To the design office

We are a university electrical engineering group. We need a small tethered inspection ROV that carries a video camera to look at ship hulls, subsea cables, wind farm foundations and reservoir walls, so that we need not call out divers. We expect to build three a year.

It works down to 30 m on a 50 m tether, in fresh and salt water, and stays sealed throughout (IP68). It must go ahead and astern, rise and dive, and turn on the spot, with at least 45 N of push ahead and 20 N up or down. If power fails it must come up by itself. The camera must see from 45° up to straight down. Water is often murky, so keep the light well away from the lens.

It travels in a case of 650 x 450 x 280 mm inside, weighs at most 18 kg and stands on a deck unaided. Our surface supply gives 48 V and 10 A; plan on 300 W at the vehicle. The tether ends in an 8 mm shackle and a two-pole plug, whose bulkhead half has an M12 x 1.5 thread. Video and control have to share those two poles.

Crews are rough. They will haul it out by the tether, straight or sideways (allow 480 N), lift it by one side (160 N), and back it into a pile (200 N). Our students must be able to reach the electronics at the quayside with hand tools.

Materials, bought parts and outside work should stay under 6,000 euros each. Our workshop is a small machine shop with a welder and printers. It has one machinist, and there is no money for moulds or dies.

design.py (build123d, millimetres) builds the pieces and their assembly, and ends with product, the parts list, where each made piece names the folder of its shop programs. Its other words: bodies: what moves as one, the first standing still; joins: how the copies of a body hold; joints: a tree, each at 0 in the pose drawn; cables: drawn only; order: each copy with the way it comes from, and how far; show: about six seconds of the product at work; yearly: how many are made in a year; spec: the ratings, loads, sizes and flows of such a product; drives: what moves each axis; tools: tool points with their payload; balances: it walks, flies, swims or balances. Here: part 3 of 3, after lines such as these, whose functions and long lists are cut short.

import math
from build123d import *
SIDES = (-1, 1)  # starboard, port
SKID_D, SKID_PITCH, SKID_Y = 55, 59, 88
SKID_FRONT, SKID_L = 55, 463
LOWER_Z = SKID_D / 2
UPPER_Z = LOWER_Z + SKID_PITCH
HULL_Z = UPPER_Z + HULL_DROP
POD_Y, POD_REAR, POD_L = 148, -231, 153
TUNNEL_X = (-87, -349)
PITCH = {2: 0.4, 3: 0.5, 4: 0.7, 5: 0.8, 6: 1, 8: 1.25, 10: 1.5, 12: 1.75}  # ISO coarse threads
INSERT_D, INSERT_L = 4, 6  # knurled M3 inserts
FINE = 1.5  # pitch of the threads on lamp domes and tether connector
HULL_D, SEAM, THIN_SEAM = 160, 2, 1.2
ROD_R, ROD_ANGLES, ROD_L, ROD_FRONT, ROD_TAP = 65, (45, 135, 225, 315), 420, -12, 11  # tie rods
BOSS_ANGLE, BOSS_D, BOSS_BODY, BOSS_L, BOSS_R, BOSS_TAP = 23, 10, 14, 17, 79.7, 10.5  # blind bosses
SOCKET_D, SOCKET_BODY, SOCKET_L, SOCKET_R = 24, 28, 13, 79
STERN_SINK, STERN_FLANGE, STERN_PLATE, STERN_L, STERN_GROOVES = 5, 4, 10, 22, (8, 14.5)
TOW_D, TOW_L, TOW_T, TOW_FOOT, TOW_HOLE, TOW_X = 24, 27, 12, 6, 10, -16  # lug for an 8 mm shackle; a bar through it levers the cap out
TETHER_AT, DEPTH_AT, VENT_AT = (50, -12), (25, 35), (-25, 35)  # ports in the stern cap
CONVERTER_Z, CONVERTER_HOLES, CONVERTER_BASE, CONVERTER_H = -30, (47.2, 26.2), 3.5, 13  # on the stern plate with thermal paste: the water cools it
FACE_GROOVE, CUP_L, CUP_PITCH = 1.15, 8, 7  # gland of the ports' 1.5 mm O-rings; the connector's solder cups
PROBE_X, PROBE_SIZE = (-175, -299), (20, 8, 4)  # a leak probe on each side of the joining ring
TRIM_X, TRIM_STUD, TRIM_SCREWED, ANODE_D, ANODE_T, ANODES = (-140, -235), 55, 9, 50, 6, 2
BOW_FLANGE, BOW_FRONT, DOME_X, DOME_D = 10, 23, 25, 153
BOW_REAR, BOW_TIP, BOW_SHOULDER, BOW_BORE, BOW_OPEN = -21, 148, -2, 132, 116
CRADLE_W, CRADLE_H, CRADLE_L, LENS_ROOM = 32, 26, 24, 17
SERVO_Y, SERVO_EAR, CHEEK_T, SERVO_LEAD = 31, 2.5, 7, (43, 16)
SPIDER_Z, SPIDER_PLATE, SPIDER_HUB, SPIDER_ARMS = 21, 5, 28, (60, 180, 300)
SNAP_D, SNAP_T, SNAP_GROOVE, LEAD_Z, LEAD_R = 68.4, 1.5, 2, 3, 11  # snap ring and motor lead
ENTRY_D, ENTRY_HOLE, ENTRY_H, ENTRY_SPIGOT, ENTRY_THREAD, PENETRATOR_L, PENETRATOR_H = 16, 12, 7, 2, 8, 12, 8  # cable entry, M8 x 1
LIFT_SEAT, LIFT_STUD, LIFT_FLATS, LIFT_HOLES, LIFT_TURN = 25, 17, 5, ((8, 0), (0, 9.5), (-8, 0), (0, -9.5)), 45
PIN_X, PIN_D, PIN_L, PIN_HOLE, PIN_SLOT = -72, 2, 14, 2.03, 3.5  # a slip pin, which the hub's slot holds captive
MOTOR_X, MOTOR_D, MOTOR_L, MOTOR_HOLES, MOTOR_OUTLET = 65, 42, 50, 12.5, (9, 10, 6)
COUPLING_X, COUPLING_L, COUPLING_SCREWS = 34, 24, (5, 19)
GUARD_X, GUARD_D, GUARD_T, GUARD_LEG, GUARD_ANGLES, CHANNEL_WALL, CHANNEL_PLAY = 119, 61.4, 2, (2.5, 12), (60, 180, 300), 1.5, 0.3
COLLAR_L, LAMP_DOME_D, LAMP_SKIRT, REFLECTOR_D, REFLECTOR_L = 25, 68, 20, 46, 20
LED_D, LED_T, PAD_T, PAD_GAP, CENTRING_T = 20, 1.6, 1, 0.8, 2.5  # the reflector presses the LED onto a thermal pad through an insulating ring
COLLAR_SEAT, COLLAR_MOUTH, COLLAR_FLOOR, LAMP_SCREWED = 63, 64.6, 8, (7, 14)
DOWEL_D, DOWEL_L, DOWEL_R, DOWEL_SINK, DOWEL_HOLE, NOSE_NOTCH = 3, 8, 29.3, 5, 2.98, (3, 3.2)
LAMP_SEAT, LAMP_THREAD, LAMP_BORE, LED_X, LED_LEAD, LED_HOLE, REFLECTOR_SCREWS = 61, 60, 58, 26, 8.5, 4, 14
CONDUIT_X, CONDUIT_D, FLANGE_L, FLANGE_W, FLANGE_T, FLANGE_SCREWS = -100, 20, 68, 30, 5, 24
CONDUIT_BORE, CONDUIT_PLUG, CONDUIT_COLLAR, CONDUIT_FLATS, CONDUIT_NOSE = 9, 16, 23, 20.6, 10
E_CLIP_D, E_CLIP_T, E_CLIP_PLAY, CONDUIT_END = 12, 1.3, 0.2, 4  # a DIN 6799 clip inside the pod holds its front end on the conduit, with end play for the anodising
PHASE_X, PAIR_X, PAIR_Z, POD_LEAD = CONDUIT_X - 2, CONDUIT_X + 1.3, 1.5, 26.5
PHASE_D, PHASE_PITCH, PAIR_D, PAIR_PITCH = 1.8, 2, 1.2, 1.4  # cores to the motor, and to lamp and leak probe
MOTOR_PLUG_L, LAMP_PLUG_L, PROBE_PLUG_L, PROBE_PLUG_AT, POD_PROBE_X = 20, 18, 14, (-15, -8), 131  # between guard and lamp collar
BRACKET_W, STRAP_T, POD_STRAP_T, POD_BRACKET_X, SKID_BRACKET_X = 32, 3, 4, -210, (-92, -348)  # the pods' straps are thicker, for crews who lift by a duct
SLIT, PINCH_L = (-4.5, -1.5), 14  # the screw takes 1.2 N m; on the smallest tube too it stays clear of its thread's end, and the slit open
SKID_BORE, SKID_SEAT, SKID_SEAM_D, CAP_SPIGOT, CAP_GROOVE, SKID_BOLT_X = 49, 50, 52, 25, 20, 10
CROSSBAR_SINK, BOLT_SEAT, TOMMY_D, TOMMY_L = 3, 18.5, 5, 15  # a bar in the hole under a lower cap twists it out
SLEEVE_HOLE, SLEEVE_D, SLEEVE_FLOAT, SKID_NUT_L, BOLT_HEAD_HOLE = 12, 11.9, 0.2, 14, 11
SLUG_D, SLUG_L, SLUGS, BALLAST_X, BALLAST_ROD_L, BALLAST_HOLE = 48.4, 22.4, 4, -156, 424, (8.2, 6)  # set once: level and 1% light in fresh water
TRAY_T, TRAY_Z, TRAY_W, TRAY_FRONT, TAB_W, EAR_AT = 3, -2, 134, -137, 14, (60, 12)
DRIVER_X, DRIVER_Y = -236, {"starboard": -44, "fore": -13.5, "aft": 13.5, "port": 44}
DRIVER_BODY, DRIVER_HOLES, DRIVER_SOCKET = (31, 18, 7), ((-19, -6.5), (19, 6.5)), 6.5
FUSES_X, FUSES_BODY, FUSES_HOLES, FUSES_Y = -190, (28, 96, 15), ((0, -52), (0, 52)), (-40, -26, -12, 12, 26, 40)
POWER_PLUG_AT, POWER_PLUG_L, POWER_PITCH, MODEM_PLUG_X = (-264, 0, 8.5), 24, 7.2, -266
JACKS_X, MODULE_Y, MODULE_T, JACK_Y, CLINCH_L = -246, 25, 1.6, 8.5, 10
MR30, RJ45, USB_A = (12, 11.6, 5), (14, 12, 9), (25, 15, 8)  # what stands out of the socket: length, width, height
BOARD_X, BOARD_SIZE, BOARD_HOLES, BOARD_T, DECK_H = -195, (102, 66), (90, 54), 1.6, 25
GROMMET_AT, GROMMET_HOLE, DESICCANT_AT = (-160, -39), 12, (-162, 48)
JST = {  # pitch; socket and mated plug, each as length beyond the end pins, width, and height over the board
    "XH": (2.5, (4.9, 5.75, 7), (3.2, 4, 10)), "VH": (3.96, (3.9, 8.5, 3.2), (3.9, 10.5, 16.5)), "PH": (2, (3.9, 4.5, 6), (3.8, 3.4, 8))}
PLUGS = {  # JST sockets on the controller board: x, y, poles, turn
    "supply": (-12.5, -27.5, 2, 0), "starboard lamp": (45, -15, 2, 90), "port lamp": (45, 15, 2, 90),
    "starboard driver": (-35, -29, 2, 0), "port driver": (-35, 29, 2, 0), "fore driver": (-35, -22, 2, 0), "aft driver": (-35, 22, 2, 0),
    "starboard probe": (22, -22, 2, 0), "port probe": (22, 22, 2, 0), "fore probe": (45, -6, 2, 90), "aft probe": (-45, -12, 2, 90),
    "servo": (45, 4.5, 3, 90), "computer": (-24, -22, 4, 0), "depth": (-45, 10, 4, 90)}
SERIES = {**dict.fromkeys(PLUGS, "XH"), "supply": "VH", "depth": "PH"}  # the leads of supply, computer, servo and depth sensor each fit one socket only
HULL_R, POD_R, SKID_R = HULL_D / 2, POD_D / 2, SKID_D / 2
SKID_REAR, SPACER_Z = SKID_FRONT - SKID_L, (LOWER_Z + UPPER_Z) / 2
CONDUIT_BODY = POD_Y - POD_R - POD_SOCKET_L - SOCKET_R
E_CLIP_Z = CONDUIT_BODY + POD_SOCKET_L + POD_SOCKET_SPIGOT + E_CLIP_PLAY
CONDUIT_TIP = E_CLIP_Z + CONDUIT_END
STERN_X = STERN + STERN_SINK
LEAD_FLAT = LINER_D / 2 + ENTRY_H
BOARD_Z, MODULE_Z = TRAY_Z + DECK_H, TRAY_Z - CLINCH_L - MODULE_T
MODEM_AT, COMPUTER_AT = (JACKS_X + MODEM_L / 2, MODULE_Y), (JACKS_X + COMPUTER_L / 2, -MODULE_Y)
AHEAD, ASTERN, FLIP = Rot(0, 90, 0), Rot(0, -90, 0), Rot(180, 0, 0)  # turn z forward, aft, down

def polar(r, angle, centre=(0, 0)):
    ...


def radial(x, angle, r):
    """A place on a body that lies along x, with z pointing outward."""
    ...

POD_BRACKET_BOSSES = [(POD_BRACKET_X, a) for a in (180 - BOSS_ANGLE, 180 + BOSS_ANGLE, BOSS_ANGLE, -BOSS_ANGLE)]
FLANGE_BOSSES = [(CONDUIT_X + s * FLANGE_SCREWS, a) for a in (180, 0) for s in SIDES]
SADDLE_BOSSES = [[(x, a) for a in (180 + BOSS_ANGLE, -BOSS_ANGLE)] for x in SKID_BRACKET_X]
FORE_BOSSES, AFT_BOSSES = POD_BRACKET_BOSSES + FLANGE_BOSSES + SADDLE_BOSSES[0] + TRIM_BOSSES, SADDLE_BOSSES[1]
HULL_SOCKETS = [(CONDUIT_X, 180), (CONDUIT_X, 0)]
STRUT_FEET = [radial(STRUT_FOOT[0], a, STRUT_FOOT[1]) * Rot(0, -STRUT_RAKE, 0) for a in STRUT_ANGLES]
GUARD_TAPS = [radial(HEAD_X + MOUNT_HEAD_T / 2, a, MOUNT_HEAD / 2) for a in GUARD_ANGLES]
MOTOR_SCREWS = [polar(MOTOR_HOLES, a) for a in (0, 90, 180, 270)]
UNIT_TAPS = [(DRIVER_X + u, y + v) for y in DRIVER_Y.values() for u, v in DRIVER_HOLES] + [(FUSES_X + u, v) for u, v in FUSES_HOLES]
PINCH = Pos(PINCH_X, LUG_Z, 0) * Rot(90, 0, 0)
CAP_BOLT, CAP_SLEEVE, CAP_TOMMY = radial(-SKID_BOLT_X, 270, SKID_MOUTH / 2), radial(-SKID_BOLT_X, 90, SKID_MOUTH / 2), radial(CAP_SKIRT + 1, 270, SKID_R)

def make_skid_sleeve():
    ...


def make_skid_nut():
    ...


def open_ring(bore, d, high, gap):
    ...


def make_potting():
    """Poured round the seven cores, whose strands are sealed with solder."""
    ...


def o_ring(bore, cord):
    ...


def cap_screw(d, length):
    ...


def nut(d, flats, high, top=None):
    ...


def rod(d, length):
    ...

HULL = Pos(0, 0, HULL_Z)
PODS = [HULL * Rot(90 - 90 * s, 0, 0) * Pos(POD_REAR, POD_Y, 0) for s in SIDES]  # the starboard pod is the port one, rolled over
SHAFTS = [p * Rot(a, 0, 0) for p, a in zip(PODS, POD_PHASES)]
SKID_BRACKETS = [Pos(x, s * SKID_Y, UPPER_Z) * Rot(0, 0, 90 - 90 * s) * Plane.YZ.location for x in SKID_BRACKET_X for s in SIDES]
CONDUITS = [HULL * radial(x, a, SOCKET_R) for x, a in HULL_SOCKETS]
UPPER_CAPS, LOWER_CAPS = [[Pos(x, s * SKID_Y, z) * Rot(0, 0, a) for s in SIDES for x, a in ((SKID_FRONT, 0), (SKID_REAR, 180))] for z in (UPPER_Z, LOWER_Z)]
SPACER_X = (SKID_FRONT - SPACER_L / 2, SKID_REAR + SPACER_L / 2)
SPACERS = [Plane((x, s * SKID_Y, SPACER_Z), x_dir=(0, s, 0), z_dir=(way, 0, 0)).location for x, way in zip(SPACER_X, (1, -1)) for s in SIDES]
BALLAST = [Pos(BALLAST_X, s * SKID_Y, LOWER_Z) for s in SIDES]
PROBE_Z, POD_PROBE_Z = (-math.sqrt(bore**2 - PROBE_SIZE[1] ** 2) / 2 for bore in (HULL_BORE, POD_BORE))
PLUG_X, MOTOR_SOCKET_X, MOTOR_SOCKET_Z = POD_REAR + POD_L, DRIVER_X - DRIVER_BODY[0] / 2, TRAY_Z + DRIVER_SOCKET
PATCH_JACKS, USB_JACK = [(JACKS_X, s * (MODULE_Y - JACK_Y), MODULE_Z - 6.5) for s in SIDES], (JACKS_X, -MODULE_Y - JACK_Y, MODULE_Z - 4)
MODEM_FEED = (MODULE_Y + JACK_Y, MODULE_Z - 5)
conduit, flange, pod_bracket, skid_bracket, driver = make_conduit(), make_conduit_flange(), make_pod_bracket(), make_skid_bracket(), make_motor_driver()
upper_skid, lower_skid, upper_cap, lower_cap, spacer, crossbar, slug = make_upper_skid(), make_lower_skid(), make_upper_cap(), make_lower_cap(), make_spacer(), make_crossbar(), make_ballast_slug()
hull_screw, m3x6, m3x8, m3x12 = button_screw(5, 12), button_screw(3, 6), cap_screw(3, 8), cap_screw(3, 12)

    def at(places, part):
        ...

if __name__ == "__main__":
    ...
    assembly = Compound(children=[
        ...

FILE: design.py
        *at([HULL * radial(x, a, HULL_R + POD_STRAP_T) for x, a in POD_BRACKET_BOSSES], hull_screw),  # Pod bracket screw
        *at(CONDUITS, conduit),  # Conduit
        *at([c * Pos(0, 0, z) for c in CONDUITS for z in (-6, CONDUIT_BODY + 6)], o_ring(CONDUIT_PLUG - 3.2, 2)),  # Conduit seal
        *at(CONDUITS, make_potting()),  # Potting
        *at([c * Pos(0, 0, E_CLIP_Z) * Rot(0, 0, -90) for c in CONDUITS], open_ring(E_CLIP_D, 23, E_CLIP_T, 10)),  # Conduit clip
        *at([HULL * radial(x, a, HULL_R) for x, a in HULL_SOCKETS], flange),  # Conduit flange
        *at([HULL * radial(x, a, HULL_R + FLANGE_T) for x, a in FLANGE_BOSSES], hull_screw),  # Flange screw
        *at(SKID_BRACKETS, skid_bracket),  # Skid bracket
        *at([b * PINCH for b in SKID_BRACKETS], cap_screw(4, PINCH_L)),  # Pinch screw
        *at([HULL * radial(x, a, HULL_R + STRAP_T) for row in SADDLE_BOSSES for x, a in row], hull_screw),  # Saddle screw
        *at([Pos(SKID_REAR, s * SKID_Y, UPPER_Z) for s in SIDES], upper_skid),  # Upper skid
        *at([Pos(SKID_REAR, s * SKID_Y, LOWER_Z) for s in SIDES], lower_skid),  # Lower skid
        *at(UPPER_CAPS, upper_cap),  # Upper cap
        *at(LOWER_CAPS, lower_cap),  # Lower cap
        *at([c * Pos(-CAP_GROOVE - 1.25, 0, 0) * AHEAD for c in UPPER_CAPS + LOWER_CAPS], o_ring(SKID_SEAT - 3.2, 2)),  # Cap seal
        *at([c * Pos(THIN_SEAM / 2, 0, 0) * AHEAD for c in UPPER_CAPS + LOWER_CAPS], o_ring(SKID_SEAM_D, 1.5)),  # Skid seam ring
        *at(SPACERS, spacer),  # Spacer
        *at([Pos(x, 0, SPACER_Z) * Rot(90, 0, 0) for x in SPACER_X], crossbar),  # Crossbar
        *at([c * CAP_SLEEVE for c in LOWER_CAPS], make_skid_sleeve()),  # Skid sleeve
        *at([c * CAP_BOLT for c in UPPER_CAPS], make_skid_nut()),  # Skid nut
        *at([c * radial(-SKID_BOLT_X, 270, BOLT_SEAT) for c in LOWER_CAPS], cap_screw(6, 65)),  # Skid bolt
        *at([Pos(SKID_FRONT - (SKID_L - BALLAST_ROD_L) / 2, s * SKID_Y, LOWER_Z) * AHEAD for s in SIDES], rod(8, BALLAST_ROD_L)),  # Ballast rod
        *at([b * Pos(k * SLUG_L, 0, 0) for b in BALLAST for k in range(SLUGS)], slug),  # Ballast slug
        *at([b * p for b in BALLAST for p in (ASTERN, Pos(SLUGS * SLUG_L, 0, 0) * AHEAD)], nut(8, 13, 6.8)),  # Ballast nut
    ])


# ======== The product

YELLOW, YELLOW_PLASTIC, ALUMINIUM, ACETAL = "#b9b410 paint", "#b9b410 plastic", "aluminium 6061-T6", "acetal (POM)"


def made(name, material, finish, **more):
    return {name: {"folder": name.lower().replace(" ", "_"), "material": material, "finish": finish, **more}}


def unit(name, sold_as, material, finish, grams, **more):
    return {name: {"bought": sold_as, "material": material, "finish": finish, "grams": grams, **more}}


def standard(sold_as, *names, material="stainless steel 316", finish="stainless steel"):
    return {name: {"bought": sold_as, "material": material, "finish": finish} for name in names}


def seal(size, *names, finish="black rubber"):
    """An O-ring by its free size; it is drawn as it sits, stretched on its root."""
    return standard(f"ORING {size}", *names, material="rubber NBR", finish=finish)


def thread(male, d, start, end, pitch=None):
    return {"male": male, "d": d, "pitch": pitch or PITCH[d], "from": list(start), "to": list(end)}


def along_x(male, d, start, end, pitch=None):
    return thread(male, d, (start, 0, 0), (end, 0, 0), pitch)


def along_z(male, d, start, end, pitch=None):
    return thread(male, d, (0, 0, start), (0, 0, end), pitch)


def of(name, group=0, count=1):
    """The copies of a piece in one of several like groups."""
    return [f"{name}-{group * count + k + 1}" for k in range(count)]


def put(copies, way=None, travel=40, **more):
    copies = [copies] if isinstance(copies, str) else copies
    return {"put": copies, **({"from": list(way), "travel": travel} if way else {}), **more}


def one_by_one(copies, places, travel):
    """Each copy goes in along the z of its place."""
    return [put(copy, [round(v, 4) for v in Plane(place).z_dir], travel) for copy, place in zip(copies, places)]


def group(name, *steps):
    return {"group": name, "steps": list(steps)}


FORE, AFT, UP, DOWN, PORT, STARBOARD = (1, 0, 0), (-1, 0, 0), (0, 0, 1), (0, 0, -1), (0, 1, 0), (0, -1, 0)
POD_PROPELLERS, LIFT_PROPELLERS = ("Starboard propeller-1", "Port propeller-1"), ("Fore propeller-1", "Aft propeller-1")
BOARD_PLUGS = [*of("Two-pole plug", 0, 10), "Three-pole plug-1", "Four-pole plug-1", "Supply plug-1", "Depth plug-1"]


def skid_steps(k):
    caps = lambda kind, first, bush, side: [step for n, way in enumerate((FORE, AFT)) for step in (
        group(f"{kind} cap {k} {n}", put(of(f"{kind} cap", 2 * k + n)), put(of(bush, 2 * k + n), side, 50),
              put(of("Skid seam ring", first + 2 * k + n), [-v for v in way]), put(of("Cap seal", first + 2 * k + n), [-v for v in way])),
        put(f"@{kind} cap {k} {n}", way))]
    ballast = group(f"ballast {k}", put(of("Ballast rod", k)), put(of("Ballast nut", 2 * k), AFT, BALLAST_X - SKID_REAR),
                    *[put(copy, FORE, SKID_FRONT - BALLAST_X) for copy in of("Ballast slug", k, SLUGS) + of("Ballast nut", 2 * k + 1)])
    brackets = [step for n, way in enumerate((FORE, AFT)) for step in (put(of("Skid bracket", 2 * n + k), way, 190), put(of("Pinch screw", 2 * n + k), DOWN, 20))]
    return [group(f"lower skid {k}", put(of("Lower skid", k)), ballast, put(f"@ballast {k}", FORE, 480), *caps("Lower", 4, "Skid sleeve", UP)),
            group(f"upper skid {k}", put(of("Upper skid", k)), *brackets, *caps("Upper", 0, "Skid nut", DOWN))]


def hull_section_steps(k, hull, bosses, first):
    inward, entry = lambda places: [radial(x, a, 0) * FLIP for x, a in places], (AFT, FORE)[k]
    motor = group(f"lift motor {k}", put(of("Lift motor base", k) + of("Lift motor windings", k) + of("Lift motor bell", k)), put(of("Spider", k), DOWN), put(of("Lift motor screw", k, 4), DOWN, 30))
    fore_only = [*one_by_one(of("Hull socket", 0, 2), inward(HULL_SOCKETS), 12), put("Hull key-1", DOWN, 12)]
    return [put(hull), *fore_only * (k == 0), *one_by_one([f"Hull boss-{first + n}" for n in range(len(bosses))], inward(bosses), 12),
            put(of("Tunnel liner", k), UP, 170), put(of("Tunnel boss", k), entry, 8), put(of("Penetrator seal", k), entry, 5), put(of("Penetrator", k), entry, 15),
            motor, put(f"@lift motor {k}", UP, 90), put(of("Snap ring", k), UP, 70), put(LIFT_PROPELLERS[k], UP, 50), put(of("Lift nut", k), UP, 35), put(of("Cone ring", k), UP, 35), put(of("Hub cone", k), UP, 35),
            put(of("Leak probe", k), path=[[0, 0, 20], [(-110, 45)[k], 0, 0]])]

def conduit_steps(k):
    inward, outward = (PORT, STARBOARD)[k], (STARBOARD, PORT)[k]
    return [group(f"conduit {k}", put(of("Conduit", k)), put(of("Potting", k), in_place="poured"), put(of("Conduit seal", 2 * k), inward, 10), put(of("Conduit seal", 2 * k + 1), outward, 25)),
            put(f"@conduit {k}", outward, 20), put(of("Conduit flange", k), outward, 60), put(of("Flange screw", k, 2), outward, 20)]


def trim_steps(k):
    return [put(copy, DOWN, 50) for copy in of("Trim stud", k) + of("Stud nut", k) + of("Anode", k, ANODES) + of("Anode nut", k)]


def pod_steps(k):
    inward, outward, flat, struts = (PORT, STARBOARD)[k], (STARBOARD, PORT)[k], [SHAFTS[k]], [PODS[k] * foot for foot in STRUT_FEET]
    rings = lambda n: of("Bearing outer ring", 2 * k + n) + of("Bearing inner ring", 2 * k + n)
    tail = group(f"tail {k}", put(of("Tail cone", k)), put(of("Mount insert", k, 4), FORE, 10), put(of("Pod seam ring", 2 * k), FORE), put(of("Tail seal", k), FORE),
                 group(f"shaft {k}", put(of("Propeller shaft", k)), put(rings(0), AFT, 60), put(rings(1), FORE, 30)), put(f"@shaft {k}", FORE, 140), put(of("Circlip", k), FORE, 25),
                 put(of("Shaft seal", 2 * k), AFT, 50), put(of("Seal shim", k), AFT, 45), put(of("Shaft seal", 2 * k + 1), AFT, 45),
                 put(of("Coupling", k), FORE, 15), *one_by_one(of("Set screw", 2 * k), flat, 10),
                 group(f"pod motor {k}", put(of("Pod motor base", k) + of("Pod motor windings", k) + of("Pod motor bell", k)), put(of("Motor mount", k), AFT, 25), put(of("Pod motor screw", k, 4), AFT, 40)),
                 put(f"@pod motor {k}", FORE, 30), put(of("Mount screw", k, 4), FORE, 85), *one_by_one(of("Set screw", 2 * k + 1), flat, 20),
                 put(of("Motor guard", k), FORE, 60), *one_by_one(of("Guard screw", k, 3), [PODS[k] * tap for tap in GUARD_TAPS], 10), put(of("Motor connector", k), FORE, 15),
                 *one_by_one(of("Strut", k, 3), struts, 20), put(of("Duct", k), AFT, 60), *one_by_one(of("Duct screw", k, 3), struts, 15),
                 group(f"propeller {k}", put(POD_PROPELLERS[k]), put(of("Propeller bush", k), AFT, 25)),
                 *one_by_one(of("Drive pin", k), [SHAFTS[k] * radial(0, 0, 0)], 15), put(f"@propeller {k}", AFT, 35), put(of("Propeller washer", k), AFT, 15), put(of("Propeller nut", k), AFT, 15))
    lamp = group(f"lamp {k}", put(of("Lamp collar", k)), put(of("Collar pin", k), AFT, 25), put(of("Lamp potting", k), in_place="poured"),
                 *[put(of(name, k), FORE, 20) for name in ("Thermal pad", "LED", "Centring ring", "Reflector")], put(of("Reflector screw", k, 2), AFT),
                 put(of("Lamp seal", k), FORE, 20), put(of("Lamp dome", k), FORE, 30))
    # The pod goes on with its front open; it is clipped to the conduit and plugged in before the finished lamp is pushed on and its cord fed in.
    return [group(f"pod {k}", put(of("Pod tube", k)), put(of("Pod socket", k), inward, 12), put(of("Leak probe", 2 + k), path=[[0, 0, 10], [55, 0, 0]]), tail, put(f"@tail {k}", AFT, 135),
                  put(of("Pod bracket", k), inward, 20), put(of("Pod screw", k, 2), inward, 55), put(of("Pod seam ring", 2 * k + 1), FORE, 20), put(of("Collar seal", k), FORE, 10)),
            put(f"@pod {k}", outward, 60), *one_by_one(of("Pod bracket screw", k, 2), [radial(x, a, 0) for x, a in POD_BRACKET_BOSSES[2 * k:2 * k + 2]], 15), put(of("Conduit clip", k), FORE, 55),
            put(of("Lamp connector", k) + of("Probe connector", k), FORE, 40), lamp, put(f"@lamp {k}", FORE, 20), put(of("Collar cord", k), in_place="threaded")]


def lead(d, finish, *turns, end=None):
    """A cable in the hull's coordinates, through its corners with bends of 3.2 diameters; end: its last point on a moving body."""
    points = [Vector(x, y, z + HULL_Z) for x, y, z in turns]
    ways = [(b - a).normalized() for a, b in zip(points, points[1:])]
    stops = [(points[0], ways[0])]
    for corner, before, after in zip(points[1:], ways, ways[1:]):
        reach = 3.2 * d * math.tan(math.radians(before.get_angle(after)) / 2)
        stops += [(corner - before * reach, before), (corner + after * reach, after)] if reach > 0.2 else [(corner, after)]
    stops.append((points[-1], ways[-1]))
    through = [["frame", [round(v, 2) for v in point], [round(v, 3) for v in way]] for point, way in stops]
    return {"d": d, "finish": finish, "through": through + ([end] if end else [])}


def cores(d, colours, *turns):
    """Single cores that run side by side. A corner's fourth value is the step from core to core, there and at the corners after it."""
    steps = []
    for turn in turns:
        steps.append(Vector(turn[3]) if len(turn) > 3 else steps[-1])
    return [lead(d, f"{colour} plastic", *[tuple(Vector(turn[:3]) + step * (k - (len(colours) - 1) / 2)) for turn, step in zip(turns, steps)]) for k, colour in enumerate(colours)]


def by_x(step):
    return step, 0, 0


def by_y(step):
    return 0, step, 0


def by_z(step):
    return 0, 0, step


def plug_top(name):
    _, _, housing = JST[SERIES[name]]
    return BOARD_Z + BOARD_T + housing[2]


def from_plug(name, rise, *step):
    """The top of a plug on the controller board, and a corner above it."""
    x, y, top = BOARD_X + PLUGS[name][0], PLUGS[name][1], plug_top(name)
    return (x, y, top, *step), (x, y, top + rise)


SUPPLY, PHASES, LAMP, PROBE = ("black", "red"), ("blue", "green", "white"), ("black", "orange"), ("black", "grey")
PLUG_BACK, PHASE_TURN, PHASE_Z, DRIVER_TOP = MOTOR_SOCKET_X - MR30[0], MOTOR_SOCKET_X - MR30[0] - 7, 18.5, TRAY_Z + 2 + DRIVER_BODY[2]
FUSES_BACK, FUSES_TOP, CONVERTER_X = FUSES_X - FUSES_BODY[0] / 2, TRAY_Z + 2 + FUSES_BODY[2], STERN_X + STERN_PLATE + 8


def pod_cables(side, s):
    """From the tray through the conduit to the plugs in the pod, and on to motor, lamp and leak probe."""
    pod, potted = lambda y: s * (POD_Y + y), lambda x, z: [(x, s * (SOCKET_R + CONDUIT_TIP + out), z) for out in (0, 0.5)]
    y, probe_y, probe_z, turn = DRIVER_Y[side], pod(PROBE_PLUG_AT[0]), PROBE_PLUG_AT[1], (1.3, -s * 1.3, 0)
    signal, motor_plug, loop = from_plug(f"{side} driver", 6), POD_REAR + GUARD_X, pod(-12)
    lamp = LAMP[::s]  # both lamps are wired alike: orange to pin 1, black to ground on pin 2
    return [*cores(PHASE_D, PHASES, (PLUG_BACK, y, MOTOR_SOCKET_Z, by_y(3.5)), (PHASE_TURN, y, MOTOR_SOCKET_Z), (PHASE_TURN, y, PHASE_Z), (-245, s * 48, PHASE_Z, by_y(2.7)), (-200, s * 48, PHASE_Z),
                   (-160, s * 48, PHASE_Z, by_z(2.7)), (-115, s * 48, 0), (PHASE_X, s * 48, 0, by_z(PHASE_PITCH)), *potted(PHASE_X, 0),
                   (PHASE_X, pod(4), 0), (PHASE_X + 9, pod(14), 0, by_z(3)), (PHASE_X + 9, pod(POD_LEAD), 0), (motor_plug + MOTOR_PLUG_L / 2, pod(POD_LEAD), 0)),
            *cores(PHASE_D, PHASES, (motor_plug - MOTOR_PLUG_L / 2, pod(POD_LEAD), 0, by_z(3)), (POD_REAR + MOTOR_X + MOTOR_OUTLET[2], pod(POD_LEAD), 0)),
            *cores(PAIR_D, lamp, *from_plug(f"{side} lamp", 10, by_y(-s * 1.8)), (PAIR_X, s * 54, 32, turn), (PAIR_X, s * 54, PAIR_Z, by_x(PAIR_PITCH)), *potted(PAIR_X, PAIR_Z),
                   (PAIR_X, loop, PAIR_Z, turn), (PLUG_X + 9, loop, PAIR_Z, by_y(-s * PAIR_PITCH)), (PLUG_X + 9, loop, 19),  # this loop lets the lamp come off far enough to unplug it
                   (PAIR_X + 2, loop, 19), (PAIR_X + 2, pod(0), LED_LEAD), (PLUG_X - LAMP_PLUG_L / 2, pod(0), LED_LEAD)),
            *cores(PAIR_D, lamp, (PLUG_X + LAMP_PLUG_L / 2, pod(0), LED_LEAD, by_y(-s * PAIR_PITCH)), (PLUG_X + LED_X + PAD_GAP + LED_T, pod(0), LED_LEAD)),
            *cores(PAIR_D, PROBE, *from_plug(f"{side} probe", 6, turn), (PAIR_X, s * 47, 24), (PAIR_X, s * 47, -PAIR_Z, by_x(PAIR_PITCH)), *potted(PAIR_X, -PAIR_Z),
                   (PAIR_X, probe_y, -PAIR_Z, turn), (PAIR_X + 7, probe_y, probe_z, by_y(-s * 1.4)), (PLUG_X - PROBE_PLUG_L / 2, probe_y, probe_z)),
            *cores(PAIR_D, PROBE, (PLUG_X + PROBE_PLUG_L / 2, probe_y, probe_z, by_y(1.5)), (PLUG_X + 13, probe_y, probe_z), (PLUG_X + 13, probe_y, probe_z - 9),
                   (POD_REAR + POD_PROBE_X + 6, pod(0), probe_z - 11), (POD_REAR + POD_PROBE_X + 6, pod(0), POD_PROBE_Z + PROBE_SIZE[2])),
            lead(1.6, "white plastic", *signal, (signal[1][0], s * 40, signal[1][2]), (signal[1][0], s * 40, DRIVER_TOP))]


def lift_cables(k, end, s):
    """From the plug on the driver to the penetrator, and from its nose to the motor."""
    x, y, signal = TUNNEL_X[k], DRIVER_Y[end], from_plug(f"{end} driver", 6)
    dry = x + s * (LEAD_FLAT + PENETRATOR_H)
    way = ([(PHASE_TURN, y, MOTOR_SOCKET_Z), (PHASE_TURN, y, PHASE_Z), (-250, -10, PHASE_Z, by_y(1.9)), (-166, -10, PHASE_Z), (dry - 8, 0, LEAD_Z)],
           [(PHASE_TURN - 2, y, MOTOR_SOCKET_Z), (dry + 6, 0, LEAD_Z, by_y(2))])[k]
    return [*cores(1.6, PHASES, (PLUG_BACK, y, MOTOR_SOCKET_Z, by_y(3.5)), *way, (dry, 0, LEAD_Z, by_y(1.7))),
            *cores(1.6, PHASES, (x + s * (LEAD_FLAT - PENETRATOR_L), 0, LEAD_Z, by_y(1.7)), (x + s * LEAD_R, 0, LEAD_Z), (x + s * LEAD_R, 0, SPIDER_Z)),
            lead(1.6, "white plastic", *signal, (-249, s * 20, signal[1][2]), (-249, s * 20, DRIVER_TOP))]


LIFT_MOTOR = "flooded brushless outrunner motor 2212, 400 KV, 12 V 8 A, epoxy-coated stator, sleeve bearings"
POD_MOTOR = "brushless outrunner motor 4250, 190 KV, 12 V 11 A, shaft 5"
TILT_SERVO = "hobby servo micro 13 g, metal gears, 5 V, 0.18 N m, with round horn"

product = {
    "name": "Small tethered inspection ROV",
    "yearly": 3,
    "pieces": {
        **made("Fore hull", ALUMINIUM, YELLOW), **made("Aft hull", ALUMINIUM, YELLOW), **made("Tunnel liner", ALUMINIUM, YELLOW),
        **made("Tunnel boss", ALUMINIUM, YELLOW, threads=[along_z(False, ENTRY_THREAD, ENTRY_H, -ENTRY_SPIGOT, 1)]),
        **made("Hull boss", ALUMINIUM, YELLOW, threads=[along_z(False, 5, 0, -BOSS_TAP)]), **made("Hull socket", ALUMINIUM, YELLOW), **made("Hull key", ALUMINIUM, YELLOW),
        **made("Joining ring", ALUMINIUM, "grey anodised"), **made("Stern cap", ALUMINIUM, YELLOW),
        **made("Bow ring", ALUMINIUM, YELLOW, threads=[thread(False, 6, (BOW_REAR, *polar(ROD_R, a)), (BOW_REAR + ROD_TAP, *polar(ROD_R, a))) for a in ROD_ANGLES]),
        **made("Bow dome", "acrylic", "clear"),
        **made("Camera carrier", "ASA", "black plastic"), **made("Camera cradle", "ASA", "black plastic"),
        **made("Camera bubble", "acrylic", "#55555c smoked plastic"), **made("Camera bezel", ACETAL, "white plastic"),
        **made("Spider", "ASA", YELLOW_PLASTIC), **made("Hub cone", ACETAL, YELLOW_PLASTIC),
        **made("Fore propeller", "resin", YELLOW_PLASTIC), **made("Aft propeller", "resin", YELLOW_PLASTIC),
        **made("Starboard propeller", "resin", YELLOW_PLASTIC), **made("Port propeller", "resin", YELLOW_PLASTIC),
        **made("Tray", "aluminium 5052-H32", "aluminium"), **made("Controller board", "FR4", "green plastic"),
        **made("Pod tube", ALUMINIUM, YELLOW), **made("Pod socket", ALUMINIUM, YELLOW),
        **made("Tail cone", ACETAL, YELLOW_PLASTIC),
        **made("Propeller shaft", "stainless steel 316", "stainless steel"), **made("Propeller bush", "stainless steel 316", "stainless steel"),
        **made("Motor mount", ALUMINIUM, "aluminium"), **made("Motor guard", "ASA", "black plastic"),
        **made("Duct", "resin", YELLOW_PLASTIC), **made("Strut", ALUMINIUM, YELLOW),
        **made("Lamp collar", ALUMINIUM, YELLOW, threads=[along_x(True, LAMP_THREAD, COLLAR_L + 8.5, COLLAR_L + LAMP_SCREWED[1], FINE)]),
        **made("Lamp dome", "acrylic", "clear", threads=[along_x(False, LAMP_THREAD, *LAMP_SCREWED, FINE)]), **made("Reflector", ALUMINIUM, "polished aluminium"),
        **made("Conduit", ALUMINIUM, YELLOW), **made("Conduit flange", ALUMINIUM, YELLOW),
        **made("Pod bracket", ALUMINIUM, "black anodised"), **made("Skid bracket", ALUMINIUM, "black anodised"),
        **made("Upper skid", ALUMINIUM, YELLOW), **made("Lower skid", ALUMINIUM, YELLOW), **made("Upper cap", ACETAL, YELLOW_PLASTIC), **made("Lower cap", ACETAL, YELLOW_PLASTIC),
        **made("Skid sleeve", ALUMINIUM, "grey anodised"), **made("Skid nut", ALUMINIUM, "grey anodised", threads=[along_z(False, 6, 0, -SKID_NUT_L)]),
        **made("Spacer", ALUMINIUM, YELLOW), **made("Crossbar", ALUMINIUM, YELLOW), **made("Ballast slug", "mild steel S235", "zinc steel"),
        **unit("Lift motor base", LIFT_MOTOR, "aluminium 7075", "black anodised", 7.4, threads=[thread(False, 3, (x, y, 0), (x, y, 3.5)) for x, y in LIFT_HOLES]),
        **unit("Lift motor windings", LIFT_MOTOR, "copper on silicon steel", "copper", 22.3),
        **unit("Lift motor bell", LIFT_MOTOR, "aluminium and stainless steel", "grey anodised", 23.3, threads=[along_z(True, 6, LIFT_SEAT, LIFT_SEAT + LIFT_STUD)]),
        **unit("Pod motor base", POD_MOTOR, "aluminium 7075", "black anodised", 40, threads=[thread(False, 3, (x, y, 0), (x, y, 6)) for x, y in MOTOR_SCREWS]),
        **unit("Pod motor windings", POD_MOTOR, "copper on silicon steel", "copper", 125), **unit("Pod motor bell", POD_MOTOR, "aluminium and steel", "grey anodised", 100),
        **unit("Servo case", TILT_SERVO, "pa6, glass-filled", "black plastic", 12.7), **unit("Servo output", TILT_SERVO, "brass", "white plastic", 1.6),
        **unit("Camera", "USB board camera 26 x 25, 1080p, M12 lens, 5 V 1 W", "FR4 and glass", "black plastic", 14),
        **unit("LED", "LED module 12 V 10 W with its current driver, on a 20 mm aluminium base", "aluminium", "white plastic", 3),
        **unit("Converter", "isolated DC-DC converter 36-75 V to 12 V, 400 W, cooled through its base plate, with input fuse and choke", "aluminium", "black anodised", 80),
        **unit("Fuse block", "fuse block 32 V 40 A with return bus: four mini blade fuses of 10 A and one of 5 A", "PA6", "black plastic", 51),
        **unit("Motor driver", "reversible brushless speed controller 12 V 20 A, with settable current limits, stall cut-out and MR30 socket, on a heat spreader", "FR4 and aluminium", "blue plastic", 18),
        **unit("Modem", "powerline Ethernet modem board 48 V 3 W", "FR4", "blue plastic", 35), **unit("Video computer", "single-board computer 48 x 46, Ethernet and USB, 5 V 4 W", "FR4", "green plastic", 30),
        **unit("Tether connector", "wet-mate bulkhead connector M12 x 1.5, 2 poles, 10 A", "stainless steel 316", "stainless steel", 45, threads=[along_z(True, 12, 0, -14, 1.5)]),
        **unit("Depth sensor", "depth sensor 30 bar, I2C, M10", "aluminium", "red anodised", 12, threads=[along_z(True, 10, 0, -16)]),
        **unit("Vent plug", "vent and vacuum plug M10", "aluminium", "black anodised", 9, threads=[along_z(True, 10, 0, -10)]),
        **unit("Penetrator", "potted cable penetrator M8 x 1, three cores", "aluminium", "black anodised", 4, threads=[along_z(True, ENTRY_THREAD, 0, -PENETRATOR_L, 1)]),
        **unit("Leak probe", "leak probe, self-adhesive", "FR4", "red plastic", 1), **unit("Desiccant", "silica gel sachet 3 g, self-adhesive", "card", "white plastic", 3),
        **unit("Two-pole plug", "JST XH socket and plug, 2 poles, 3 A", "PA6", "white plastic", 0.4), **unit("Three-pole plug", "JST XH socket and plug, 3 poles, 3 A", "PA6", "white plastic", 0.5),
        **unit("Supply plug", "JST VH latching socket and plug, 2 poles, 10 A", "PA6", "white plastic", 1.3), **unit("Depth plug", "JST PH socket and plug, 4 poles, 2 A", "PA6", "white plastic", 0.4),
        **unit("Four-pole plug", "JST XH socket and plug, 4 poles, 3 A", "PA6", "white plastic", 0.7), **unit("Grommet", "rubber grommet for a 12 mm hole, bore 9, 3 mm panel", "rubber", "black rubber", 0.6),
        **unit("Coupling", "beam coupling 16 x 24, bores 5 and 6", "aluminium", "aluminium", 10, threads=[thread(False, 4, (x, 0, 8), (x, 0, 2)) for x in COUPLING_SCREWS]),
        **unit("Shaft seal", "rotary pressure shaft seal 6 x 16 x 7, sprung FKM lip, stainless spring, 5 bar", "rubber FKM", "black rubber", 2.7),
        **unit("Seal shim", "shim ring DIN 988 10 x 16 x 1, stainless", "stainless steel 316", "stainless steel", 1),
        **unit("Circlip", "bore circlip DIN 472 19 x 1, groove 20 x 1.1", "stainless spring steel 301", "stainless steel", 0.8, flexible=True),
        **unit("Snap ring", "light bore circlip with lugs for a 67 mm bore, section 2.8 x 1.5, stainless", "stainless spring steel 301", "stainless steel", 6.8, flexible=True),
        **unit("Bonded seal", "bonded seal M6, 6.7 x 11 x 1, stainless and nitrile", "stainless steel 316", "stainless steel", 0.35),
        **unit("Pivot screw", "shoulder screw 4 x 6, M3, 12.9", "alloy steel 12.9", "blackened steel", 1.7, threads=[along_z(True, 3, -1.5, -7)]),
        **unit("Duct screw", "flanged button head screw ISO 7380-2 M3 x 12, A4, painted head", "stainless steel 316", YELLOW, 0.9, threads=[along_z(True, 3, 0, -12)]),
        **unit("Locking cord", "nylon cord 1.8, cut to length", "PA6", "clear", 1.3), **unit("Collar cord", "nylon cord 1.8, cut to 210", "PA6", "clear", 0.6),
        **unit("Anode", "zinc disc anode 50 x 6, for M5", "zinc", "zinc", 83),
        **unit("Centring ring", "insulating centring ring for LED reflectors, 6.4 x 12 x 2.5", "PBT-GF30", "white plastic", 0.3),
        **unit("Thermal pad", "thermal gap pad 20 x 1, 3 W/m K", "silicone", "grey rubber", 0.8),
        **unit("Motor connector", "keyed in-line connector pair MR30, 3 poles, 15 A, 30 A peak", "PA6", "yellow plastic", 2.4),
        **unit("Lamp connector", "keyed in-line connector pair JST RCY, 2 poles, 3 A", "PA6", "red plastic", 0.7),
        **unit("Probe connector", "keyed in-line connector pair JST PH, 2 poles, 2 A", "PA6", "white plastic", 0.4),
        **unit("Modem connector", "keyed in-line connector pair JST RCY, 2 poles, 3 A", "PA6", "red plastic", 0.7),
        **unit("Power connector", "keyed in-line connector pair XT60, 2 poles, 35 A, 60 A peak", "PA6", "yellow plastic", 7),
        **unit("Motor plug", "keyed plug MR30, 3 poles, 15 A, 30 A peak", "PA6", "yellow plastic", 1.4),
        **unit("Patch plug", "latching RJ45 plug of a patch lead", "PC", "grey plastic", 2), **unit("Camera plug", "USB-A plug of the camera's lead", "PVC", "black plastic", 5),
        **unit("Potting", "marine epoxy potting compound", "epoxy", "black plastic", 4), **unit("Lamp potting", "epoxy adhesive for wires", "epoxy", "black plastic", 0.1),
        **unit("Board post", "male-female hexagon standoff M3 x 25 + 6, 5.5 across flats, brass", "brass", "brass", 5.57, threads=[along_z(True, 3, -0.75, -6), along_z(False, 3, DECK_H, DECK_H - 6)]),
        **seal("152x2.5", "Hull seam ring"), **seal("148x1.5", "Dome seam ring"), **seal("144x3", "Hull seal"), **seal("58x2.5", "Tail seal"), **seal("66x1.5", "Pod seam ring"),
        **seal("12x1.5", "Connector seal"), **seal("10x1.5", "Port seal"), **seal("8x1.5", "Penetrator seal"), **seal("59x2", "Collar seal"),
        **seal("12.5x2", "Conduit seal", "Cone ring"), **seal("46x2", "Cap seal"), **seal("51x1.5", "Skid seam ring"),
        **seal("134x2.5", "Dome seal", finish="white rubber"), **seal("57x2", "Lamp seal", finish="white rubber"),
        **standard("BEARING 626", "Bearing outer ring", "Bearing inner ring"), **standard(f"ROD M6x{ROD_L}", "Tie rod"), **standard(f"ROD M8x{BALLAST_ROD_L}", "Ballast rod"),
        **standard("DIN1587 M6", "Cap nut"), **standard("ISO4032 M8", "Ballast nut"), **standard("ISO7040 M5", "Anode nut"), **standard("ISO10511 M4", "Propeller nut"), **standard("ISO7089 M4", "Propeller washer"),
        **standard("ISO7040 M6", "Lift nut"), **standard("ISO4032 M5", "Stud nut"), **standard(f"ROD M5x{TRIM_STUD}", "Trim stud"), **standard(f"DIN6799 {E_CLIP_D}", "Conduit clip"),
        **standard(f"INSERT M3x{INSERT_L}", "Pivot insert", "Mount insert", material="brass", finish="brass"), **standard(f"ISO2338 {PIN_D}x{PIN_L}", "Drive pin"), **standard(f"ISO2338 {DOWEL_D}x{DOWEL_L}", "Collar pin"),
        **standard(f"STANDOFF M3x{CLINCH_L}", "Clinch standoff"), **standard("ISO4026 M4x5", "Set screw"),
        **standard("TAPPING 2.2x6.5", "Camera screw", "Horn screw"), **standard("TAPPING 2.2x9.5", "Servo screw"), **standard("ISO10642 M4x50", "Pod screw"),
        **standard("ISO7380 M3x6", "Driver screw", "Module screw", "Board screw"), **standard("ISO7380 M3x8", "Lift motor screw", "Guard screw"),
        **standard("ISO7380 M5x12", "Pod bracket screw", "Flange screw", "Saddle screw"), **standard("ISO4762 M3x8", "Mount screw", "Converter screw"),
        **standard("ISO4762 M3x12", "Pod motor screw", "Reflector screw"), **standard("ISO4762 M3x30", "Bezel screw"),
        **standard("ISO4762 M4x8", "Tray screw"), **standard(f"ISO4762 M4x{PINCH_L}", "Pinch screw"), **standard("ISO4762 M6x65", "Skid bolt"),
    },
    "bodies": {
        "frame": ["Fore hull-1"],
        **{f"{side} rotor": [POD_PROPELLERS[k], *of("Bearing inner ring", k, 2), *of("Set screw", k, 2),
                             *[c for n in ("Pod motor bell", "Coupling", "Propeller shaft", "Drive pin", "Propeller bush", "Propeller washer", "Propeller nut") for c in of(n, k)]] for k, side in enumerate(("starboard", "port"))},
        **{f"{end} rotor": [LIFT_PROPELLERS[k], *of("Lift motor bell", k), *of("Lift nut", k), *of("Cone ring", k), *of("Hub cone", k)] for k, end in enumerate(("fore", "aft"))},
        "camera": ["Camera cradle-1", "Camera-1", "Servo output-1", "Pivot insert-1", "Pivot screw-1", *of("Camera screw", 0, 4), *of("Horn screw", 0, 2)],
    },
    "joins": [
        # TIG welds, made from outside wherever the piece passes through the wall; they are dressed flush and leak tested before painting
        *[[boss, "Fore hull-1" if n < len(FORE_BOSSES) else "Aft hull-1", "weld"] for n, boss in enumerate(of("Hull boss", 0, len(FORE_BOSSES + AFT_BOSSES)))],
        ["Tunnel liner-1", "Fore hull-1", "weld"], ["Tunnel liner-2", "Aft hull-1", "weld"], *[[f"Tunnel boss-{k}", f"Tunnel liner-{k}", "weld"] for k in (1, 2)],
        *[[copy, "Fore hull-1", "weld"] for copy in of("Hull socket", 0, 2) + of("Hull key")],
        *[[f"Pod socket-{k}", f"Pod tube-{k}", "weld"] for k in (1, 2)], *[[f"Spacer-{k + 1}", f"Crossbar-{k // 2 + 1}", "weld"] for k in range(4)],
        *[[f"Skid bracket-{k + 1}", f"Upper skid-{k % 2 + 1}", "clamp"] for k in range(4)],
        *[[f"Shaft seal-{n + 1}", f"Tail cone-{n // 2 + 1}", "press"] for n in range(4)],
        *[[f"Strut-{n + 1}", f"Tail cone-{n // 3 + 1}", "press"] for n in range(6)],
        *[[f"Collar pin-{k}", f"Lamp collar-{k}", "press"] for k in (1, 2)],
        *[[f"{a}-{k}", f"{b}-{k}", "glue"] for a, b in (("Potting", "Conduit"), ("Lamp potting", "Lamp collar"), ("Motor connector", "Motor guard")) for k in (1, 2)],  # epoxy; of a connector, the motor's half
        *[[f"Propeller bush-{k + 1}", propeller, "glue"] for k, propeller in enumerate(POD_PROPELLERS)],  # epoxy, with the slots in line; pin and flange hold the hub besides
        ["Pivot insert-1", "Camera cradle-1", "press"], *[[f"Mount insert-{n + 1}", f"Tail cone-{n // 4 + 1}", "press"] for n in range(8)],  # knurled, and melted in with an iron
        *[[standoff, "Tray-1", "press"] for standoff in of("Clinch standoff", 0, 8)],
        *[[probe, room, "glue"] for probe, room in zip(of("Leak probe", 0, 4), ("Fore hull-1", "Aft hull-1", "Pod tube-1", "Pod tube-2"))],  # self-adhesive, like the sachet
        ["Desiccant-1", "Tray-1", "glue"],
        # Stainless threads and faces that meet aluminium in the water are bedded in jointing compound, but for the studs of the anodes, whose bosses' threads are chased bare at fitting
        *[[copy, "Controller board-1", "solder"] for copy in BOARD_PLUGS],
    ],
    "joints": [
        *[{"name": f"{side} propeller", "type": "hinge", "on": "frame", "moves": f"{side} rotor", "at": [POD_REAR, s * POD_Y, HULL_Z], "axis": FORE} for side, s in zip(("starboard", "port"), SIDES)],
        *[{"name": f"{end} propeller", "type": "hinge", "on": "frame", "moves": f"{end} rotor", "at": [x, 0, HULL_Z + SPIDER_Z + 10], "axis": UP} for end, x in zip(("fore", "aft"), TUNNEL_X)],
        {"name": "camera tilt", "type": "hinge", "on": "frame", "moves": "camera", "at": [DOME_X, 0, HULL_Z], "axis": PORT, "range": [-45, 90]},
    ],
    # The propellers are driven directly, and reach their full speed on the full 12 V. 190 KV gives 0.05 N m an ampere; 400 KV gives 0.024.
    # A pod propeller asks 0.26 N m (5.2 A) and gives 28 N at 2000 rpm; a lift propeller asks 0.11 N m (4.6 A) and gives 12.5 N at 3500 rpm. Each pair is of opposite hands.
    "drives": [
        *[{"joint": f"{side} propeller", "by": of("Pod motor base", k) + of("Pod motor bell", k), "rated": 0.27, "peak": 0.54, "speed": 12000} for k, side in enumerate(("starboard", "port"))],
        *[{"joint": f"{end} propeller", "by": of("Lift motor base", k) + of("Lift motor bell", k), "rated": 0.12, "peak": 0.19, "speed": 21000} for k, end in enumerate(("fore", "aft"))],
        {"joint": "camera tilt", "by": ["Servo case-1", "Servo output-1"], "rated": 0.06, "peak": 0.18, "speed": 300},
    ],
    "tools": [{"on": "Camera-1", "at": [DOME_X + 13, 0, HULL_Z], "payload_kg": 0}],
    # It swims, with its centre of gravity 20 under its centre of buoyancy, which rights it with up to 3.2 N m.
    # Full ahead pitches the nose down with 1.9 N m against the drag and 2.4 N m in starting; the lift pair answers with up to 3.3 N m.
    "balances": True,
    # 48 V, 7 A lasting and 10 A peak: from the isolated surface unit, through its 10 A fuse and latching stop button, down the tether (50 m of 2 x 2.5 mm2) to the stern connector, and on to the converter and the modem.
    #   The stop button takes this rail away, and with it all four drives.
    # 12 V, 33 A: from the converter, in 4 mm2 through the power connector to the fuse block; from there in 1.5 mm2 through a 10 A fuse to each driver, and in 1 mm2 through a 5 A fuse to the controller board's inlet, a latching 10 A plug.
    #   There it parts into three plug-in fuses side by side: 2.5 A for the electronics (0.65 A; 1.6 A with 3 A on the 5 V rail) and 1.5 A for each lamp. A shorted lamp blows only its own.
    #   All drives at full speed would take 23 A with lamps and electronics; the controller holds the total to 21 A. The drivers limit the phases to 11 A (pods) and 8 A (lift) and their own supply to 8 and 6 A, and cut out on a stall: 31 A at most.
    # 5 V, 3 A: from the controller board's regulator; servo and video computer, which feeds the camera by USB.
    # 3.3 V, 0.1 A: from the 5 V rail; microcontroller, attitude sensor and depth sensor.
    # Pod motors: three phases of 1 mm2 through the conduits. Lift motors: three of 0.75 mm2 through the penetrators. They commutate without sensors and have no brakes.
    # Lamps: 12 V 0.85 A each, through its own fuse and high-side switch on the controller board, and the conduits: a lamp that is off has no live core.
    # Drivers, servo, depth sensor and the four leak probes each have a plug on that board.
    # Every lead that crosses a hull seam or enters a pod has a plug there.
    # A lift motor's lead is joined to its penetrator's tail in a potted splice
    "cables": [
        *cores(2.6, SUPPLY, (STERN_X + 14 + CUP_L, *TETHER_AT, by_z(CUP_PITCH)), (-392, *TETHER_AT), (-392, 14, CONVERTER_Z + 4), (STERN_X + STERN_PLATE + CONVERTER_H, 14, CONVERTER_Z + 4)),
        *cores(1.8, SUPPLY, (CONVERTER_X, 20, CONVERTER_Z - 3, by_z(2.5)), (CONVERTER_X, 44, CONVERTER_Z - 3), (-320, 44, CONVERTER_Z - 3), (-285, *MODEM_FEED), (MODEM_PLUG_X - LAMP_PLUG_L / 2, *MODEM_FEED)),
        *cores(1.8, SUPPLY, (MODEM_PLUG_X + LAMP_PLUG_L / 2, *MODEM_FEED, by_z(2.5)), (JACKS_X, *MODEM_FEED)),
        *cores(4, SUPPLY, (CONVERTER_X, -20, CONVERTER_Z, by_z(POWER_PITCH)), (CONVERTER_X, -46, CONVERTER_Z), (-314, -46, CONVERTER_Z), (-285, *POWER_PLUG_AT[1:]), (POWER_PLUG_AT[0] - POWER_PLUG_L / 2, *POWER_PLUG_AT[1:])),
        *cores(4, SUPPLY, (POWER_PLUG_AT[0] + POWER_PLUG_L / 2, *POWER_PLUG_AT[1:], by_z(POWER_PITCH)), (FUSES_BACK, *POWER_PLUG_AT[1:])),
        *[core for y in DRIVER_Y.values() for core in cores(2.6, SUPPLY, (DRIVER_X + DRIVER_BODY[0] / 2, y, 4, by_y(3.5)), (FUSES_BACK, y, 4))],
        *cores(1.8, SUPPLY, *from_plug("supply", 6, by_x(JST["VH"][0])), (-198, -39, plug_top("supply") + 6), (-198, -39, FUSES_TOP)),
        *pod_cables("starboard", -1), *pod_cables("port", 1), *lift_cables(0, "fore", -1), *lift_cables(1, "aft", 1),
        *cores(1.2, PROBE, *from_plug("fore probe", 6, by_y(1.8)), (-133, -16, 40.6), (-133, -16, -54), (PROBE_X[0], 0, -58), (PROBE_X[0], 0, PROBE_Z + PROBE_SIZE[2])),
        *cores(1.2, PROBE, *from_plug("aft probe", 6, by_y(1.8)), (-284, -24, 40.6), (-284, -24, -50), (PROBE_X[1], 0, -62, (1.3, 1.3, 0)), (PROBE_X[1], 0, PROBE_Z + PROBE_SIZE[2])),
        *cores(1.2, ("orange", "red", "brown"), *from_plug("servo", 20, by_y(1.5)), (-112, 39.5, 55), (-80, 39.5, 55), (-45, 39.5, SERVO_LEAD[1]), (-25, *SERVO_LEAD), (DOME_X, *SERVO_LEAD), (DOME_X, SERVO_LEAD[0], 6.1)),
        *cores(1.2, ("red", "green", "white", "black"), *from_plug("depth", 10, by_y(JST["PH"][0])), (-280, 10, 42.6, by_y(1.6)), (-325, 44, 30), (-372, 44, 30), (-400, *DEPTH_AT), (STERN_X + 16, *DEPTH_AT)),
        lead(2.8, "grey plastic", *from_plug("computer", 17), (*GROMMET_AT, 48), (*GROMMET_AT, -19), (-200, -45, -19), (COMPUTER_AT[0] + 10, -45, -19)),
        lead(4, "grey plastic", *[(JACKS_X - RJ45[0] - back, *PATCH_JACKS[k][1:]) for k, back in ((0, 0), (0, 14), (1, 14), (1, 0))]),
        lead(2.4, "black plastic", (JACKS_X - USB_A[0], *USB_JACK[1:]), (JACKS_X - USB_A[0] - 9, *USB_JACK[1:]), (JACKS_X - USB_A[0] - 9, -32, -36), (-132, -32, -36), (-112, -44, -16), (-60, -44, -16),
             (-36, 0, -22), (-36, 0, 4), (-28, 0, 12), end=["camera", [DOME_X - CRADLE_L / 2 - 5, 0, HULL_Z], FORE]),
    ],

    # Weldments are welded, finish-machined, anodised and painted before anything else goes in, and the skid bolts go in with the frame upside down
    "order": [
        *skid_steps(0), *skid_steps(1), put("@lower skid 0"), put("@lower skid 1", UP, 60),
        *[step for k in (0, 1) for step in (group(f"cross frame {k}", put(of("Crossbar", k)), put(of("Spacer", 2 * k), STARBOARD, 10), put(of("Spacer", 2 * k + 1), PORT, 10)), put(f"@cross frame {k}", UP, 30))],
        put("@upper skid 0", UP, 30), put("@upper skid 1", UP, 30), put(of("Skid bolt", 0, 4), DOWN, 80),
        group("hull", *hull_section_steps(0, "Fore hull-1", FORE_BOSSES, 1), *conduit_steps(0), *conduit_steps(1),
              group("bow", put("Bow ring-1"), put("Hull seam ring-1", AFT, 25), put("Hull seal-1", AFT, 15), put("Dome seam ring-1", FORE, 20), put("Dome seal-1", FORE, 15),
                    group("camera unit", put("Camera carrier-1"),
                          group("tilt head", put("Camera cradle-1"), put("Pivot insert-1", STARBOARD, 10), put("Camera-1", AFT, 30), put(of("Camera screw", 0, 4), AFT, 10),
                                put(["Servo case-1", "Servo output-1"], PORT, 10), put(of("Horn screw", 0, 2), PORT, 35)),
                          put("@tilt head", FORE, 35), put(of("Servo screw", 0, 2), PORT, 25), put("Pivot screw-1", STARBOARD, 15)),
                    put("@camera unit", FORE, 30), put("Camera bubble-1", FORE, 50), put("Camera bezel-1", FORE, 80), put(of("Bezel screw", 0, 4), AFT, 35), put("Bow dome-1", FORE, 70),
                    put("Locking cord-1", in_place="threaded"), put(of("Tie rod", 0, 4), AFT, 15)),
              put("@bow", FORE, 450),
              group("electronics", put("Tray-1"), put(of("Clinch standoff", 0, 8), UP, 14), put("Grommet-1", UP, 10), put(["Modem-1", "Video computer-1", "Desiccant-1"], DOWN, 20), put(of("Module screw", 0, 8), DOWN, 20),
                    put(of("Patch plug", 0, 2), AFT, 20), put(["Fuse block-1", *of("Motor driver", 0, 4)], UP, 20), put(of("Driver screw", 0, len(UNIT_TAPS)), UP, 20), put(of("Board post", 0, 4), UP, 10),
                    group("controller", put("Controller board-1"), put(BOARD_PLUGS, UP, 10)), put("@controller", UP, 10), put(of("Board screw", 0, 4), UP, 15),
                    put("Joining ring-1", AFT, 25), put(of("Tray screw", 0, 2), FORE, 25), put("Hull seam ring-2", AFT, 25), put("Hull seal-2", FORE, 15), put("Hull seal-3", AFT, 15)),
              # The leads from the fore hull are drawn through the joining ring as it goes home, and those of the aft section are plugged in just before that is pushed on.
              put("@electronics", AFT, 310), put([*of("Motor plug", 0, 4), "Camera plug-1", "Power connector-1", "Modem connector-1"], AFT, 40),
              group("aft section", *hull_section_steps(1, "Aft hull-1", AFT_BOSSES, len(FORE_BOSSES) + 1),
                    group("stern", put("Stern cap-1"), put("Hull seal-4", FORE, 20), put("Hull seal-5", FORE, 20), put(["Connector seal-1", *of("Port seal", 0, 2)], AFT, 10),
                          put(["Tether connector-1", "Depth sensor-1", "Vent plug-1"], AFT, 28), put("Converter-1", FORE, 20), put(of("Converter screw", 0, 4), FORE, 20)),
                    put("@stern", AFT, 35)),
              put("@aft section", AFT, 180), put(of("Bonded seal", 0, 4), AFT, 12), put(of("Cap nut", 0, 4), AFT, 12), *trim_steps(0), *trim_steps(1)),
        put("@hull", UP, 80), *one_by_one(of("Saddle screw", 0, 4), [radial(x, a, 0) for row in SADDLE_BOSSES for x, a in row], 60),
        *pod_steps(0), *pod_steps(1),
    ],
    "show": [
        {"light": True, "seconds": 0.5},
        {"move": {"fore propeller": -1080, "aft propeller": 1080, "camera tilt": 70}, "seconds": 1.5, "steady": True},
        {"move": {"starboard propeller": 1440, "port propeller": -1440, "fore propeller": -1440, "aft propeller": 1440, "camera tilt": 0}, "seconds": 2, "steady": True},
        {"move": {"starboard propeller": 2160, "port propeller": -720, "camera tilt": -40}, "seconds": 1.2, "steady": True},
        {"move": {"fore propeller": -720, "aft propeller": 720, "camera tilt": 0}, "seconds": 1, "steady": True},
    ],
    "spec": {
        "grams": 16300, "size": [554, 406, 243], "volts": 48, "watts": 300, "ip": 68,  # the mass is an estimate with cables and paint, from the 16.5 litres that it displaces
        "loads": [
            *[{"on": "Stern cap-1", "newtons": 480, "way": way, "at": [STERN_X + TOW_X, 0, HULL_Z]} for way in (AFT, UP)],  # hauled by the tether with three times its weight, straight and sideways
            {"on": "Duct-1", "newtons": 200, "way": FORE},  # backing into a pile
            *[{"on": "Pod tube-1", "newtons": 160, "way": way} for way in (UP, STARBOARD)],  # lifted by one pod
            {"joint": "starboard propeller", "newton_metres": 0.54}, {"joint": "fore propeller", "newton_metres": 0.19},  # a fouled propeller
        ],
    },
}
